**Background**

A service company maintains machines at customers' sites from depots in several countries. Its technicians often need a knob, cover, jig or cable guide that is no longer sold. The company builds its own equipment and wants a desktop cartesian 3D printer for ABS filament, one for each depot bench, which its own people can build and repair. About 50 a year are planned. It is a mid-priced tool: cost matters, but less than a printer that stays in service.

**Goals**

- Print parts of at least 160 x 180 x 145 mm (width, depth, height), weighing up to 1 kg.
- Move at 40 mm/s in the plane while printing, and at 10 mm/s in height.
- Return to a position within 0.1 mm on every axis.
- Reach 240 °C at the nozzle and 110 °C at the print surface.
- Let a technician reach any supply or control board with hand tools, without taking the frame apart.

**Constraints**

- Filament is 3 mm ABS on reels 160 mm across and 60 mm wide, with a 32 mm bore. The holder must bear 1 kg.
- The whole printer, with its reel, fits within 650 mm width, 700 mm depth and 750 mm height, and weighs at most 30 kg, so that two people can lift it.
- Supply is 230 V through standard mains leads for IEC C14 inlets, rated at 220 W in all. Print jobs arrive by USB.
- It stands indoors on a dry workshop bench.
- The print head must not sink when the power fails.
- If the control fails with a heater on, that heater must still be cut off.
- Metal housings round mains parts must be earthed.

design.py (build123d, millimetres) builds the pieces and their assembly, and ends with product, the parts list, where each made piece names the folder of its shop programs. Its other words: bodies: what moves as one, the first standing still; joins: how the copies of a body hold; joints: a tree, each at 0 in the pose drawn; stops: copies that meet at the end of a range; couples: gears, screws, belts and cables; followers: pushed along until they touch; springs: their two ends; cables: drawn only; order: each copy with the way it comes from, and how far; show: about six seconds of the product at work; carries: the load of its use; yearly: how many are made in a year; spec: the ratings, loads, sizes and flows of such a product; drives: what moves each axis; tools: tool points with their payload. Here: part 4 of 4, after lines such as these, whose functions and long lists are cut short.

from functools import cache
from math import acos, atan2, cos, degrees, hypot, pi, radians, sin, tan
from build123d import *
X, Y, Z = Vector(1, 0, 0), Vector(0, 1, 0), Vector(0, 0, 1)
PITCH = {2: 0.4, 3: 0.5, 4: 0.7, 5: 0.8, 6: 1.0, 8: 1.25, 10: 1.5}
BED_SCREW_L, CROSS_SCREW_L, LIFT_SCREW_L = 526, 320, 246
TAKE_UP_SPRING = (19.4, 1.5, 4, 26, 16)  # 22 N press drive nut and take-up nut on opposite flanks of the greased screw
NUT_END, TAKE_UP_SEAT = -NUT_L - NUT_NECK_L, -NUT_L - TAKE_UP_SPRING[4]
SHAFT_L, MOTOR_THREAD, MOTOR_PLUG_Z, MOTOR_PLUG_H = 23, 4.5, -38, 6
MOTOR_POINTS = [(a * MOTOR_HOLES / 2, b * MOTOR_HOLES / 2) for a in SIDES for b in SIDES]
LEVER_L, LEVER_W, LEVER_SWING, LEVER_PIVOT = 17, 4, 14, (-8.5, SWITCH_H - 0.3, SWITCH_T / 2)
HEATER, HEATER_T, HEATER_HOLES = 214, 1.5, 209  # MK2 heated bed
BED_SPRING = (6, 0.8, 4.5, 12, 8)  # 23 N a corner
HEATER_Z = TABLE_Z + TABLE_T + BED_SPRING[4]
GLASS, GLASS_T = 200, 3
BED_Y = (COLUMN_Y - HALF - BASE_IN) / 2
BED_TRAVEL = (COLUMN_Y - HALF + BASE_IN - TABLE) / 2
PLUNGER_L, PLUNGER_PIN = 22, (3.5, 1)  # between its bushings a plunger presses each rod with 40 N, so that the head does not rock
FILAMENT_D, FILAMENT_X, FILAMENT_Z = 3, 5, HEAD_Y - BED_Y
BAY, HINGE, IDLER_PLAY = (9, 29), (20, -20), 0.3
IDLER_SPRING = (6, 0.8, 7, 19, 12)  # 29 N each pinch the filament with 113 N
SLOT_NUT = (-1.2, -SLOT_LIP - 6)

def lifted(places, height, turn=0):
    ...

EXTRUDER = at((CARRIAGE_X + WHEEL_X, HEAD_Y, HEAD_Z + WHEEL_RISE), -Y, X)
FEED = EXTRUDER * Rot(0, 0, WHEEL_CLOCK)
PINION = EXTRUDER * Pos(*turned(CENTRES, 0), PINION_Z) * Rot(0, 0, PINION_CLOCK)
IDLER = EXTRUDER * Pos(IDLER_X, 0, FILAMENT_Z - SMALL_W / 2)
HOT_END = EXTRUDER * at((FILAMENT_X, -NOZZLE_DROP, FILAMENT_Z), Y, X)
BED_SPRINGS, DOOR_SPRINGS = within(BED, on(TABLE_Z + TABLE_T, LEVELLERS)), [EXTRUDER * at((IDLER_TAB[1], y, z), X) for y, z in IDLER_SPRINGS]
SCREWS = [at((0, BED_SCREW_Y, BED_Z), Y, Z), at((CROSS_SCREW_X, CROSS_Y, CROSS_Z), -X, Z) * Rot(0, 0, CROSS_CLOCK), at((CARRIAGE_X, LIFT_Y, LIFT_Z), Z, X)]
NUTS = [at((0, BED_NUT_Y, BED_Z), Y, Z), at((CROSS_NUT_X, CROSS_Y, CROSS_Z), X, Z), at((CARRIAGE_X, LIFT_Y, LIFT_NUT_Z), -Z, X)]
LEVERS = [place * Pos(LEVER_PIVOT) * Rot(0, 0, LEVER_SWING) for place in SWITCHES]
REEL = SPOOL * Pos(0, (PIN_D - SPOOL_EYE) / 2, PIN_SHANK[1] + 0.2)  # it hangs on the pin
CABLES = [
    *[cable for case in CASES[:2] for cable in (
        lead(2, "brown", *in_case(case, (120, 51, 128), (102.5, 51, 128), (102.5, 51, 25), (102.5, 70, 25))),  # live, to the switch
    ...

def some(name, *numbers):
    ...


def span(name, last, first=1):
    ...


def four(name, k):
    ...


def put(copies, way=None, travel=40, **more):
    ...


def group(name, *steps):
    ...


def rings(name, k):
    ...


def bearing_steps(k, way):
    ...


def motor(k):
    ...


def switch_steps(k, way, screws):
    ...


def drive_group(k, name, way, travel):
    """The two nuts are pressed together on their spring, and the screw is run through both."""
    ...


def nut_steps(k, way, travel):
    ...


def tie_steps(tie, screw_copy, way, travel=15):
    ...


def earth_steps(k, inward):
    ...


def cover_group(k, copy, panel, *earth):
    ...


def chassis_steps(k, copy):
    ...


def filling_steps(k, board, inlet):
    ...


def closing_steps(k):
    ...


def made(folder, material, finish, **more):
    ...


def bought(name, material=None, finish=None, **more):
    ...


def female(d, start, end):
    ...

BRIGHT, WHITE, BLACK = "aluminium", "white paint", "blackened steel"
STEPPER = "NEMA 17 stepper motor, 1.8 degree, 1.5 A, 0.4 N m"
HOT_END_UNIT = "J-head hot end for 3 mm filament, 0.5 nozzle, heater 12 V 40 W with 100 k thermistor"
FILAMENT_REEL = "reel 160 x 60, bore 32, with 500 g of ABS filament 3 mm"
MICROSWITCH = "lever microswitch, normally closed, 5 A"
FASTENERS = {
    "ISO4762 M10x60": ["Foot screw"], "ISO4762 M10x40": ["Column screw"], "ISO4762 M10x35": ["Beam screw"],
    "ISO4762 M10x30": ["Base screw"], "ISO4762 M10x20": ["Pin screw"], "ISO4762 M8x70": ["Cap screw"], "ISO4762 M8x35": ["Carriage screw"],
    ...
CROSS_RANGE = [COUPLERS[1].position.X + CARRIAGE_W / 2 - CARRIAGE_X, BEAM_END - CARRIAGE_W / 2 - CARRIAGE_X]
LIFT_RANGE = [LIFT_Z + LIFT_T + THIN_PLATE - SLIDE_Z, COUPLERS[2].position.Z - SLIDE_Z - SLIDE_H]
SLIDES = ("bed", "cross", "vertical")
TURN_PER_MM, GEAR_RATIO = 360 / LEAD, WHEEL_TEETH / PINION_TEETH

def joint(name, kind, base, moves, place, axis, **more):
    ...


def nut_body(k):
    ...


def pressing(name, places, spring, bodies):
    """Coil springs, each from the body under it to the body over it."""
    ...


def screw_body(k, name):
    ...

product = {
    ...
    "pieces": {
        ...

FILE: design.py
        "Take-up spring": made("take_up_spring", "spring steel", "steel"),
        "Idler spring": made("idler_spring", "spring steel", "steel"),
        "Large gear": made("large_gear", "acetal (POM)", "white plastic"),
        "Pinion": made("pinion", "stainless steel 303", "stainless steel"),
        "Feed shaft": made("feed_shaft", "stainless steel 303", "stainless steel"),
        "Controller": made("controller", "FR4", "green plastic"),
        **{name: bought(size, finish=BLACK) for size, names in FASTENERS.items() for name in names},
        **{f"{name} nut": bought("T-slot nut M8 with spring ball, for slot 10", "steel", "zinc steel", threads=[female(8, (0, 0, SLOT_NUT[0]), (0, 0, SLOT_NUT[1]))])
           for name in ("Foot", "Gusset", "Cap", "Column", "Bracket", "Mast", "Spool gusset", "Tower", "Tray")},
        **{f"{name} screw": bought(f"whirled lead screw 12 x 5, {length} long, ends turned", "steel C45", BLACK)
           for name, length in (("Bed", BED_SCREW_L), ("Cross", CROSS_SCREW_L), ("Vertical", LIFT_SCREW_L))},
        **{f"{name} bearing {which}": bought(size, "steel", "steel") for name, size in (("Screw", "BEARING 6201"), ("Feed", "BEARING 608")) for which in ("inner", "outer")},
        "Retaining washer": bought("large washer ISO 7093 M3, 3.2 x 9 x 0.8, 200 HV", "steel", BLACK),
        "Plunger": bought("spring plunger M8 x 22 with acetal pin, 40 N", "steel", BLACK,
                          threads=[{"male": True, "d": 8, "pitch": PITCH[8], "from": (0, 0, PLUNGER_PIN[1]), "to": (0, 0, PLUNGER_PIN[1] + PLUNGER_L)}]),
        "Motor": bought(STEPPER, "steel", "#1c9216 paint", grams=270, threads=[female(3, (x, y, 0), (x, y, -MOTOR_THREAD)) for x, y in MOTOR_POINTS]),
        "Rotor": bought(STEPPER, "steel", "steel", grams=70),
        "Home switch": bought(MICROSWITCH, "PBT-GF30", "black plastic", grams=2),
        "Switch lever": bought(MICROSWITCH, "stainless steel", "stainless steel"),
        "Heated bed": bought("MK2 heated bed 12 V 120 W with 100 k thermistor", "FR4", "#b02a1e plastic", grams=140),
        "Bed cut-off": bought("thermal cut-off 152 C 15 A in a flat ceramic case", "ceramic", "white plastic", grams=2),
        "Hot end cut-off": bought("thermal cut-off 280 C 5 A in a ceramic case", "ceramic", "white plastic", grams=1),
        "Glass": bought("borosilicate glass 200 x 200 x 3", "glass", "clear", grams=268),
        **{name: bought(what, "stainless spring steel 301", "stainless steel", flexible=True) for name, what in (
            ("Glass clip", "spring clip for bed glass, 10 N"), ("Cut-off clip", "spring edge clip for a sensor"), ("Barrel clip", "spring edge clip 4 wide for a sensor"))},
        "Large insert": bought("INSERT M5x6"), "Insert": bought("INSERT M3x6"), "Screw clip": bought("DIN6799 8"),
        "Gear pin": bought("spring pin ISO 8752 3 x 18", "spring steel", BLACK), "Motor washer": bought("ISO7089 M3"), "Tension washer": bought("ISO7089 M3"),
        "Idler axle": bought("ISO2338 8x18"), "Shaft clip": bought("DIN6799 6"), "Hinge sleeve": bought("spacer sleeve 3.2 x 5 x 40", "brass", "nickel"),
        "Hot end barrel": bought(HOT_END_UNIT, "PEEK", "#6e6e66 plastic", grams=10),
        "Nozzle block": bought(HOT_END_UNIT, "brass", "brass"),
        "Heater cartridge": bought(HOT_END_UNIT, "stainless steel", "stainless steel"),
        "Thermistor": bought(HOT_END_UNIT, "glass", "clear"),
        "Filament": bought("ABS filament 3 mm", "ABS", "white plastic", prop=True),
        "Head fan": bought("axial fan 56 x 17, 12 V 1.2 W", "PBT-GF30", "black plastic", grams=30),
        "Spool reel": bought(FILAMENT_REEL, "PS", "white plastic", grams=130, prop=True),
        "Spool winding": bought(FILAMENT_REEL, "ABS", "white plastic", grams=500, prop=True),
        "Clinch nut": bought("CLINCH M4"), "Standoff": bought("STANDOFF M3x8"), "Mains switch": bought("SWITCH rocker"), "Foot washer": bought("ISO7089 M10"),
        **{f"{name} nut": bought("ISO4032 M3") for name in ("Earth", "Lug", "Trip")},
        **{f"{name} washer": bought("toothed lock washer DIN 6798 A 3.2", "spring steel", "zinc steel") for name in ("Earth", "Lug")},
        "Board pillar": bought("snap-in board pillar, for a window of 5 square, 12 high", "PA6 V0", "white plastic"),
        "Power supply": bought("open-frame switching supply 115/230 V to 12 V 150 W, short-circuit proof, with mains fuse T3.15 A", "FR4", "#2f8f46 plastic", grams=330),
        "Stepper driver": bought("A4988 stepper driver module 2 A with aluminium heat sink 9 x 9 x 9", "FR4", "#2f8f46 plastic", grams=3),
        "Bed switch module": bought("MOSFET heater switch module 12 V 25 A, opto-coupled", "FR4", "black plastic", grams=35),
        "Case fan": bought("axial fan 80 x 25, 12 V 1.5 W", "PBT-GF30", "black plastic", grams=70),
        "Mains inlet": bought("IEC 60320 C14 snap-in inlet 250 V 10 A", "PA6 V0", "black plastic", grams=12),
        "USB socket": bought("USB B snap-in panel socket", "PA6 V0", "black plastic", grams=14),
        "Voltage selector": bought("snap-in slide switch 115/230 V", "PA6 V0", "red plastic", grams=4),
        "Earth lug": bought("ring terminal M3", "brass", "tin"),
        "Lead bush": bought("rubber cable grommet 7", "rubber", "black rubber"),
        "Small grommet": bought("rubber grommet 14", "rubber", "black rubber"),
        "Bed grommet": bought("rubber grommet 24 for a wall of 4", "rubber", "black rubber"),
        "Large grommet": bought("rubber grommet 34", "rubber", "black rubber"),
        **{f"{name} cable tie": bought("cable tie 2.5 on a screwed saddle 10 x 16", "PA6", "white plastic") for name in ("Bed", "Head", "Small")},
    },
    "bodies": {
        "frame": ["Tie-1"],
        "bed": ["Table-1", "Table block-1", *nut_body(1), "Heated bed-1", "Bed cut-off-1", "Cut-off clip-1", "Glass-1", *span("Bushing holder", 4), *span("Bushing", 4),
                *span("Table screw", 10), *span("Spring", 4), *span("Glass stop", 4), *span("Levelling screw", 4), *span("Glass clip", 2), "Bed cable tie-2", "Saddle screw-1"],
        "carriage": ["Carriage-1", "Mast-1", "Bottom plate-1", "Top plate-1", *nut_body(2), "Motor-3", "Screw bearing outer-3", "Home switch-2",
                     *span("Bushing", 8, 5), *span("Mast nut", 2), *span("Carriage screw", 2), *span("Mast screw", 8),
                     *span("Rod screw", 4), *span("Vertical rod", 2), *span("Vertical motor screw", 4), *span("Switch screw", 2),
                     "Stop pad-1", *span("Pad screw", 2), "Trip screw-1", "Trip nut-1", "Small cable tie-2", "Saddle screw-4"],
        "head": ["Slide-1", *nut_body(3), *span("Plunger", 2), "Home switch-3", "Head plate-1", "Extruder body-1", "Motor-4", "Hinge screw-1", "Hinge sleeve-1",
                 "Hot end barrel-1", "Nozzle block-1", "Heater cartridge-1", "Thermistor-1", "Hot end cut-off-1", "Barrel clip-1", "Filament-1", "Head fan-1", "Lead bush-1",
                 *span("Slim bushing", 4), *span("Switch screw", 4, 3), *span("Head screw", 4), *span("Large insert", 2), *span("Ear screw", 2), *span("Insert", 5),
                 *span("Neck screw", 2), *span("Feed bearing outer", 2), *span("Tension screw", 2), *span("Tension washer", 2), *span("Idler spring", 2),
                 *span("Extruder motor screw", 4), *span("Motor washer", 4), *span("Head fan screw", 2),
                 *some("Head cable tie", 2, 3), *some("Small cable tie", 3, 4), *some("Saddle screw", 2, 3, 5, 6)],
        "bed screw": screw_body(1, "Bed screw-1"),
        "cross screw": screw_body(2, "Cross screw-1"),
        "vertical screw": [*screw_body(3, "Vertical screw-1"), "Screw clip-1"],
        "feed shaft": ["Feed shaft-1", "Large gear-1", "Gear pin-1", "Shaft clip-1", *span("Feed bearing inner", 2)],
        "pinion": ["Pinion-1", "Pinion screw-1", "Rotor-4"],
        "cover": ["Extruder cover-1", "Idler axle-1", "Feed bearing inner-3"],
        "idler": ["Feed bearing outer-3"],
        **{f"{name} lever": [f"Switch lever-{k}"] for k, name in enumerate(SLIDES, 1)},
        "spool": ["Spool reel-1", "Spool winding-1"],
    },
    "joins": [
        *[[f"Bushing-{k}", f"Bushing holder-{k}", "press"] for k in range(1, 5)],
        *[[copy, "Carriage-1", "press"] for copy in span("Bushing", 8, 5)],
        *[[copy, "Slide-1", "press"] for copy in span("Slim bushing", 4)],
        *[[f"Screw bearing outer-{k}", plate, "press"] for k, plate in enumerate(("Front plate-1", "Right plate-1", "Bottom plate-1"), 1)],
        *[[f"Screw bearing inner-{k}", name, "glue"] for k, name in enumerate(("Bed screw-1", "Cross screw-1", "Vertical screw-1"), 1)],  # retaining compound
        # The inserts are knurled, and are melted in with a hot tip
        *[[copy, "Extruder body-1", "press"] for copy in (*span("Feed bearing outer", 2), *span("Insert", 5), *span("Large insert", 2))],
        ["Idler axle-1", "Extruder cover-1", "press"], ["Idler axle-1", "Feed bearing inner-3", "press"], ["Shaft clip-1", "Feed shaft-1", "snap"],
        ["Screw clip-1", "Vertical screw-1", "snap"], ["Gear pin-1", "Feed shaft-1", "press"], ["Gear pin-1", "Large gear-1", "press"],
        ["Glass-1", "Heated bed-1", "rests"],  # between its four stops; the two clips press it on the heater
        *[[copy, "Heated bed-1", "clamp"] for copy in (*span("Glass clip", 2), "Cut-off clip-1")], ["Cut-off clip-1", "Bed cut-off-1", "clamp"],
        ["Barrel clip-1", "Nozzle block-1", "clamp"], ["Barrel clip-1", "Hot end cut-off-1", "clamp"],
        ["Filament-1", "Nozzle block-1", "rests"],  # the feed shaft pushes it on; above the inlet it goes on as one of the cables
        ["Lead bush-1", "Head plate-1", "press"], ["Bed grommet-1", "Rear plate-1", "snap"],
        *[[copy, case, how] for k, case in enumerate(("Supply chassis-1", "Supply chassis-2", "Controller chassis-1"), 1)
          for name, count, how in (("Clinch nut", 8, "press"), ("Board pillar", 4, "snap")) for copy in span(name, count * k, count * (k - 1) + 1)],
        *[[copy, "Carrier-1", "press"] for copy in span("Standoff", 8)],
        *[[copy, "Controller-1", "solder"] for copy in span("Stepper driver", 4)],
        *[[f"Mains inlet-{k}", f"Supply chassis-{k}", "snap"] for k in (1, 2)],
        *[[f"{name}-{k}", f"Supply cover-{k}", "snap"] for name in ("Mains switch", "Voltage selector", "Small grommet") for k in (1, 2)],
        ["USB socket-1", "Controller chassis-1", "snap"], ["Large grommet-1", "Controller cover-1", "snap"], ["Large grommet-2", "Controller chassis-1", "snap"],
    ],
    # The levelling screws set each corner of the bed by 1.5 either way; that is no joint here
    "joints": [
        joint("bed", "slide", "frame", "bed", NUTS[0], Y, range=[-BED_TRAVEL, BED_TRAVEL]),
        joint("cross", "slide", "frame", "carriage", NUTS[1], X, range=CROSS_RANGE),
        joint("vertical", "slide", "carriage", "head", NUTS[2], Z, range=LIFT_RANGE),
        joint("extruder", "hinge", "head", "feed shaft", FEED, Y),
        joint("bed screw", "hinge", "frame", "bed screw", SCREWS[0], Y),
        joint("cross screw", "hinge", "frame", "cross screw", SCREWS[1], X),
        joint("vertical screw", "hinge", "carriage", "vertical screw", SCREWS[2], Z),
        joint("pinion", "hinge", "head", "pinion", PINION, Y),
        joint("cover", "hinge", "head", "cover", EXTRUDER * Pos(*HINGE, FILAMENT_Z), Y, range=[0, 3]),
        joint("idler", "hinge", "cover", "idler", IDLER, Y),
        joint("spool", "hinge", "frame", "spool", REEL, Y),
        *[joint(f"{name} switch", "hinge", base, f"{name} lever", place, Plane(place).z_dir, range=[-LEVER_SWING, 0])
          for name, base, place in zip(SLIDES, ("frame", "carriage", "head"), LEVERS)],
    ],
    "stops": [
        {"joint": "bed", "at": -BED_TRAVEL, "between": ["Table-1", "Front plate-1"]},
        {"joint": "bed", "at": BED_TRAVEL, "between": ["Table-1", "Tie-1"]},
        {"joint": "cross", "at": CROSS_RANGE[0], "between": ["Carriage-1", "Coupler-2"]},
        {"joint": "cross", "at": CROSS_RANGE[1], "between": ["Carriage-1", "Right plate-1"]},
        {"joint": "vertical", "at": LIFT_RANGE[0], "between": ["Slide-1", "Stop pad-1"]},
        {"joint": "vertical", "at": LIFT_RANGE[1], "between": ["Slide-1", "Coupler-3"]},
        {"joint": "cover", "at": 0, "between": ["Feed bearing outer-3", "Filament-1"]},
    ],

    "couples": [
        *[{"follows": f"{name.lower()} screw", "drive": name.lower(), "ratio": -TURN_PER_MM, "between": [f"{name} screw-1", f"Drive nut-{k}"]}
          for k, name in enumerate(("Bed", "Cross", "Vertical"), 1)],
        {"follows": "pinion", "drive": "extruder", "ratio": -GEAR_RATIO, "between": ["Pinion-1", "Large gear-1"]},
    ],
    # The bed's and the cross switch trip 1.2 before their slides' stops, the vertical one where its screw is set; the controller counts from there.
    "followers": [{"joint": f"{name} switch", "between": [f"Switch lever-{k}", copy], "toward": 1}
                  for k, (name, copy) in enumerate(zip(SLIDES, ("Bushing holder-4", "Right plate-1", "Trip screw-1")), 1)],
    "springs": [*pressing("Spring", BED_SPRINGS, BED_SPRING, [("bed", "bed")] * 4), *pressing("Idler spring", DOOR_SPRINGS, IDLER_SPRING, [("cover", "head")] * 2),
                *pressing("Take-up spring", lifted(NUTS, TAKE_UP_SEAT), TAKE_UP_SPRING, [(body, body) for body in ("bed", "carriage", "head")])],
    # At 1.2 A a motor gives 0.29 N m from rest, 0.2 at 60, 0.16 at 120 and 0.12 at 480 turns a minute; the nuts' preload takes 0.02 of it,
    # a greased screw passes 60 % of the rest, the gears 90 %.
    # Without current the vertical motor's detent, 15 N mm, holds the head, which asks 4.
    "drives": [
        {"joint": "bed", "by": motor(1), "rated": 75, "peak": 180, "speed": 40},
        {"joint": "cross", "by": motor(2), "rated": 75, "peak": 180, "speed": 40},
        {"joint": "vertical", "by": motor(3), "rated": 100, "peak": 180, "speed": 10},
        {"joint": "extruder", "by": motor(4), "rated": 0.8, "peak": 1.2, "speed": 82},
    ],
    "tools": [{"on": "Nozzle block-1", "at": tuple(HOT_END.position), "payload_kg": 0},
              {"on": "Glass-1", "at": (0, BED_Y, HEATER_Z + HEATER_T + GLASS_T), "payload_kg": 1}],
    "carries": [{"on": ["Glass-1"], "newtons": 10}, {"on": ["Spool pin-1"], "newtons": 10}],
    "cables": CABLES,
    "order": [
        # base
        put("Tie-1"), put(some("Gusset nut", 5, 7), -X, 100), *switch_steps(1, -Z, span("Switch tapping screw", 2)), *tie_steps("Bed cable tie-1", "Saddle tapping screw-1", -Z),
        put("Tie screw-1", -X), put("Tie screw-2", X), put(span("Side rail", 2), -Y, 90),
        put([*span("Foot nut", 8, 5), *some("Gusset nut", 1, 3)], Y, 170), put([*span("Foot nut", 4), *span("Tray nut", 2)], -Y, 370),
        put([*span("Foot plate", 4), "Cable tray-1"], -Z), put([*span("Foot bolt", 8), *span("Tray screw", 2)], -Z), put(span("Foot", 4), -Z),
        put(span("Foot washer", 4), -Z, 60), put(span("Foot screw", 4), -Z, 120), put("Rear plate-1", Y), put(some("Base screw", 3, 4), Y),
        put("Bed grommet-1", Y, 10),
        # bed: holders and nut block find their places on rods and screw before the table is screwed on them
        *[group(f"holder {k}", put(f"Bushing holder-{k}"), put(f"Bushing-{k}", Y, 25)) for k in range(1, 5)],
        put(span("Bed rod", 2), -Y, 510), put(span("Rod end screw", 2), Y, 25),
        *[put(f"@holder {k}", -Y, 340) for k in (3, 4, 1, 2)],
        drive_group(1, "Bed", -Y, 340), group("table block", put("Table block-1"), *nut_steps(1, Y, 240)),
        group("front plate", put("Front plate-1"), *bearing_steps(1, Y), put("@table block", Y, 20)),
        put("@front plate", -Y, 540), put(span("Base screw", 2), -Y), put(span("Bed rod screw", 2), -Z, 20),
        group("table", put("Table-1"), *tie_steps("Bed cable tie-2", "Saddle screw-1", -Z)), put("@table", Z), put(span("Table screw", 10), Z, 20),
        put("Coupler-1", Y), put("Coupler screw-1", Z, 15), put(span("Motor post", 2), Y),
        group("bed motor", put("Motor plate-1"), put(motor(1), Y, 30), put(span("Bed motor screw", 4), -Y, 15)),
        put("@bed motor", Y), put(span("Post screw", 2), Y, 55), put("Coupler screw-2", Z, 15),
        group("heater", put("Heated bed-1"), put("Bed cut-off-1", -Z, 10), put("Cut-off clip-1", X, 25)),
        put(span("Spring", 4), Z), put("@heater", Z), put(span("Glass stop", 4), Z), put(span("Levelling screw", 4), Z, 25), put("Glass-1", Z),
        put("Glass clip-1", -Y, 15), put("Glass clip-2", Y, 15),
        # column and beam
        put("Column-1", Z), put([*some("Gusset nut", 2, 4, 6, 8), *span("Column nut", 2)], Z, 290), put(span("Gusset", 2), Z),
        put(some("Gusset bolt", 1, 3, 5, 7), Z, 25), put(some("Gusset bolt", 2, 4), -Y, 25), put(some("Gusset bolt", 6, 8), X, 25),
        put("Column cap-1", Z), put("Column screw-1", Z, 45),
        group("left plate", put("Left plate-1"), put(motor(2), -X, 30), put(span("Cross motor screw", 4), X, 25)),
        put("@left plate", -X), put(span("Plate bolt", 2), -X, 30),
        group("beam", put("Beam-1"), put([*span("Cap nut", 2), "Bracket nut-1"], -X, 70), put(["Bracket nut-2", "Spool gusset nut-1"], X, 45),
              put(span("Tower nut", 2), X, 120), *tie_steps("Head cable tie-1", "Saddle tapping screw-2", Y)),
        put("@beam", Z, 70), put("Beam screw-1", -X), put(span("Cap screw", 2), Y, 75),
        put("Left bracket-1", -Z), put("Bracket bolt-1", -Z, 25), put("Bracket bolt-2", X, 25),
        # carriage and vertical axis
        drive_group(3, "Vertical", -Z, 130), drive_group(2, "Cross", X, 220),
        group("slide", put("Slide-1"), put(span("Slim bushing", 2), -Z, 25), put(span("Slim bushing", 4, 3), Z, 25), put(span("Plunger", 2), Y, 25),
              *switch_steps(3, Y, span("Switch screw", 4, 3)), *tie_steps("Small cable tie-3", "Saddle screw-5", Y), *tie_steps("Head cable tie-3", "Saddle screw-3", -Z, 35),
              *nut_steps(3, -Z, 130), put("Screw clip-1", -X, 20)),
        group("top plate", put("Top plate-1"), put(motor(3), Z, 30), put(span("Vertical motor screw", 4), -Z, 20), *tie_steps("Small cable tie-2", "Saddle screw-4", Z)),
        group("mast", put("Mast-1"), put(span("Mast nut", 2), -Z, 120)),
        group("carriage", put("Carriage-1"), put(some("Bushing", 5, 6), -X, 25), put(some("Bushing", 7, 8), X, 25), *nut_steps(2, X, 220),
              *switch_steps(2, -Y, span("Switch screw", 2)), put("@mast", -Y), put(span("Carriage screw", 2), Y, 50),
              put("Bottom plate-1", -Z), put(span("Mast screw", 4), -Z, 25), put(rings("Screw bearing", 3), Z, 15),
              put("Stop pad-1", Z, 10), put(span("Pad screw", 2), -Z, 20), put("Trip nut-1", -Z, 10), put("Trip screw-1", -Z, 25),
              put("@slide", Z, 140), put(span("Vertical rod", 2), Z, 180), put(span("Rod screw", 2), Y, 25), put("Coupler-3", Z), put("Coupler screw-5", X, 15),
              put("@top plate", Z), put(span("Mast screw", 8, 5), Z, 25), put(span("Rod screw", 4, 3), Y, 25), put("Coupler screw-6", X, 15),
              put(span("Cross rod", 2), X, 240), put("Coupler-2", -X), put("Coupler screw-3", Plane(SCREWS[1]).x_dir, 15)),
        put("@carriage", X, 350), put(span("Rod end screw", 4, 3), -X, 25),
        group("right plate", put("Right plate-1"), *bearing_steps(2, -X)), put("@right plate", X), put("Beam screw-2", X), put(span("Rod end screw", 6, 5), X, 25),
        put("Coupler screw-4", Plane(SCREWS[1]).x_dir, 110), put("Right bracket-1", -Z), put("Bracket screw-1", -Z, 25), put("Plate bolt-3", X, 30),
        # head
        group("door", put("Extruder cover-1"), put(rings("Feed bearing", 3), -X, 25), put("Idler axle-1", -Y, 25)),
        group("feed shaft", put("Large gear-1"), put("Feed shaft-1", -Y, 65), put("Gear pin-1", Plane(FEED).x_dir, 20)),
        group("extruder", put("Extruder body-1"), put(span("Insert", 2), -Y, 10), put(["Insert-3", *span("Large insert", 2)], Y, 10), put(span("Insert", 5, 4), X, 10),
              put(rings("Feed bearing", 1), Y, 10), put(rings("Feed bearing", 2), -Y, 20),
              put(["Hot end barrel-1", "Nozzle block-1", "Heater cartridge-1", "Thermistor-1"], -Z, 20), put(span("Neck screw", 2), Y, 50),
              put("Hot end cut-off-1", Y, 10), put("Barrel clip-1", Y, 20),
              put("@door", X, 30), put("Hinge sleeve-1", -Y, 50), put("Hinge screw-1", -Y, 50),
              put(span("Idler spring", 2), X, 15), put(span("Tension washer", 2), X, 15), put(span("Tension screw", 2), X, 30),
              put(motor(4), Y, 70), put(span("Motor washer", 4), -Y, 15), put(span("Extruder motor screw", 4), -Y, 15),
              put("Pinion-1", -Y, 20), put("Pinion screw-1", Plane(PINION).x_dir, 10),
              put("@feed shaft", -Y, 75), put("Shaft clip-1", -Plane(FEED).x_dir, 15), put("Filament-1", Z, 105)),
        group("head", put("Head plate-1"), put("Lead bush-1", Y, 10), put("@extruder", -Y, 20), put(span("Ear screw", 2), Y, 15),
              *tie_steps(["Head cable tie-2", "Small cable tie-4"], some("Saddle screw", 2, 6), Y),
              put("Head fan-1", X), put(span("Head fan screw", 2), X, 30)),
        put("@head", -Y), put(span("Head screw", 4), -Y, 20),
        # spool holder
        put("Spool gusset-1", Z), put(["Spool gusset screw-1", "Spool gusset stay-1"], Z, 25),
        group("spool arm", put("Spool bracket-1"), put("Spool pin-1", -Y, 10), put("Spool washer-2", Y, 10), put("Pin screw-2", Y, 25)),
        put("@spool arm", -Y, 10), put(span("Spool bolt", 2), -Y, 20),
        put(["Spool reel-1", "Spool winding-1"], -Y, 70), put("Spool washer-1", -Y, 10), put("Pin screw-1", -Y, 25),
        # tower
        *[cover_group(k, f"Supply cover-{k}", [f"Mains switch-{k}", f"Voltage selector-{k}", f"Small grommet-{k}"], *earth_steps(k + 3, -Y)) for k in (1, 2)],
        *[group(f"case {k}", *chassis_steps(k, f"Supply chassis-{k}"), *filling_steps(k, f"Power supply-{k}", f"Mains inlet-{k}")) for k in (1, 2)],
        group("controller", put("Controller-1"), put(span("Stepper driver", 4), Y, 15)),
        group("boards", put("Carrier-1"), put(span("Standoff", 8), -Y, 10), put("@controller", Y, 20), put("Bed switch module-1", Y, 20), put(span("Board screw", 8), Y, 10)),
        cover_group(3, "Controller cover-1", "Large grommet-1"), group("case 3", *chassis_steps(3, "Controller chassis-1")),
        group("tower", put("Left upright-1"), put("@case 1", -Y), put("Right upright-1", Y), put(four("Tab screw", 1), Y, 15),
              *[step for k in (2, 3) for step in (put(f"@case {k}", -Y), put(four("Tab screw", k), Y, 15))],
              *tie_steps("Small cable tie-1", "Saddle tapping screw-3", -X), put("Large grommet-2", -X, 10)),
        put("Tower shim-1", Y, 10), put("@tower", Y, 100), put(span("Upright screw", 4), Y, 15), put(span("Tower screw", 2), Y, 100),
        *filling_steps(3, "@boards", "USB socket-1"), *[step for k in (1, 2, 3) for step in closing_steps(k)],
    ],
    "show": [
        {"move": {"vertical": LIFT_RANGE[0] + 0.2, "cross": -80, "bed": -70}, "seconds": 1.3},
        *[{"move": {"cross": x, "bed": y, "extruder": 90 * k, "spool": -4.4 * k}, "seconds": 0.9, "steady": True}
          for k, (x, y) in enumerate(((60, -70), (60, 70), (-80, 70), (-80, -70)), 1)],
        {"move": {"vertical": 40, "cross": 0, "bed": 0}, "seconds": 1.3},
    ],
    "spec": {"grams": 23000, "size": [561, None, 668], "volts": 230, "watts": 220,
             # The PEEK barrel is the heat break, as hot as the block at its foot; its figure is that of the neck, which lies in the fan's air way
             "hot": {"Heater cartridge-1": 240, "Nozzle block-1": 240, "Hot end barrel-1": 60, "Heated bed-1": 110},
             "mates": [["Left plate-1", "NEMA 17"], ["Top plate-1", "NEMA 17"], ["Motor plate-1", "NEMA 17"]]},
}
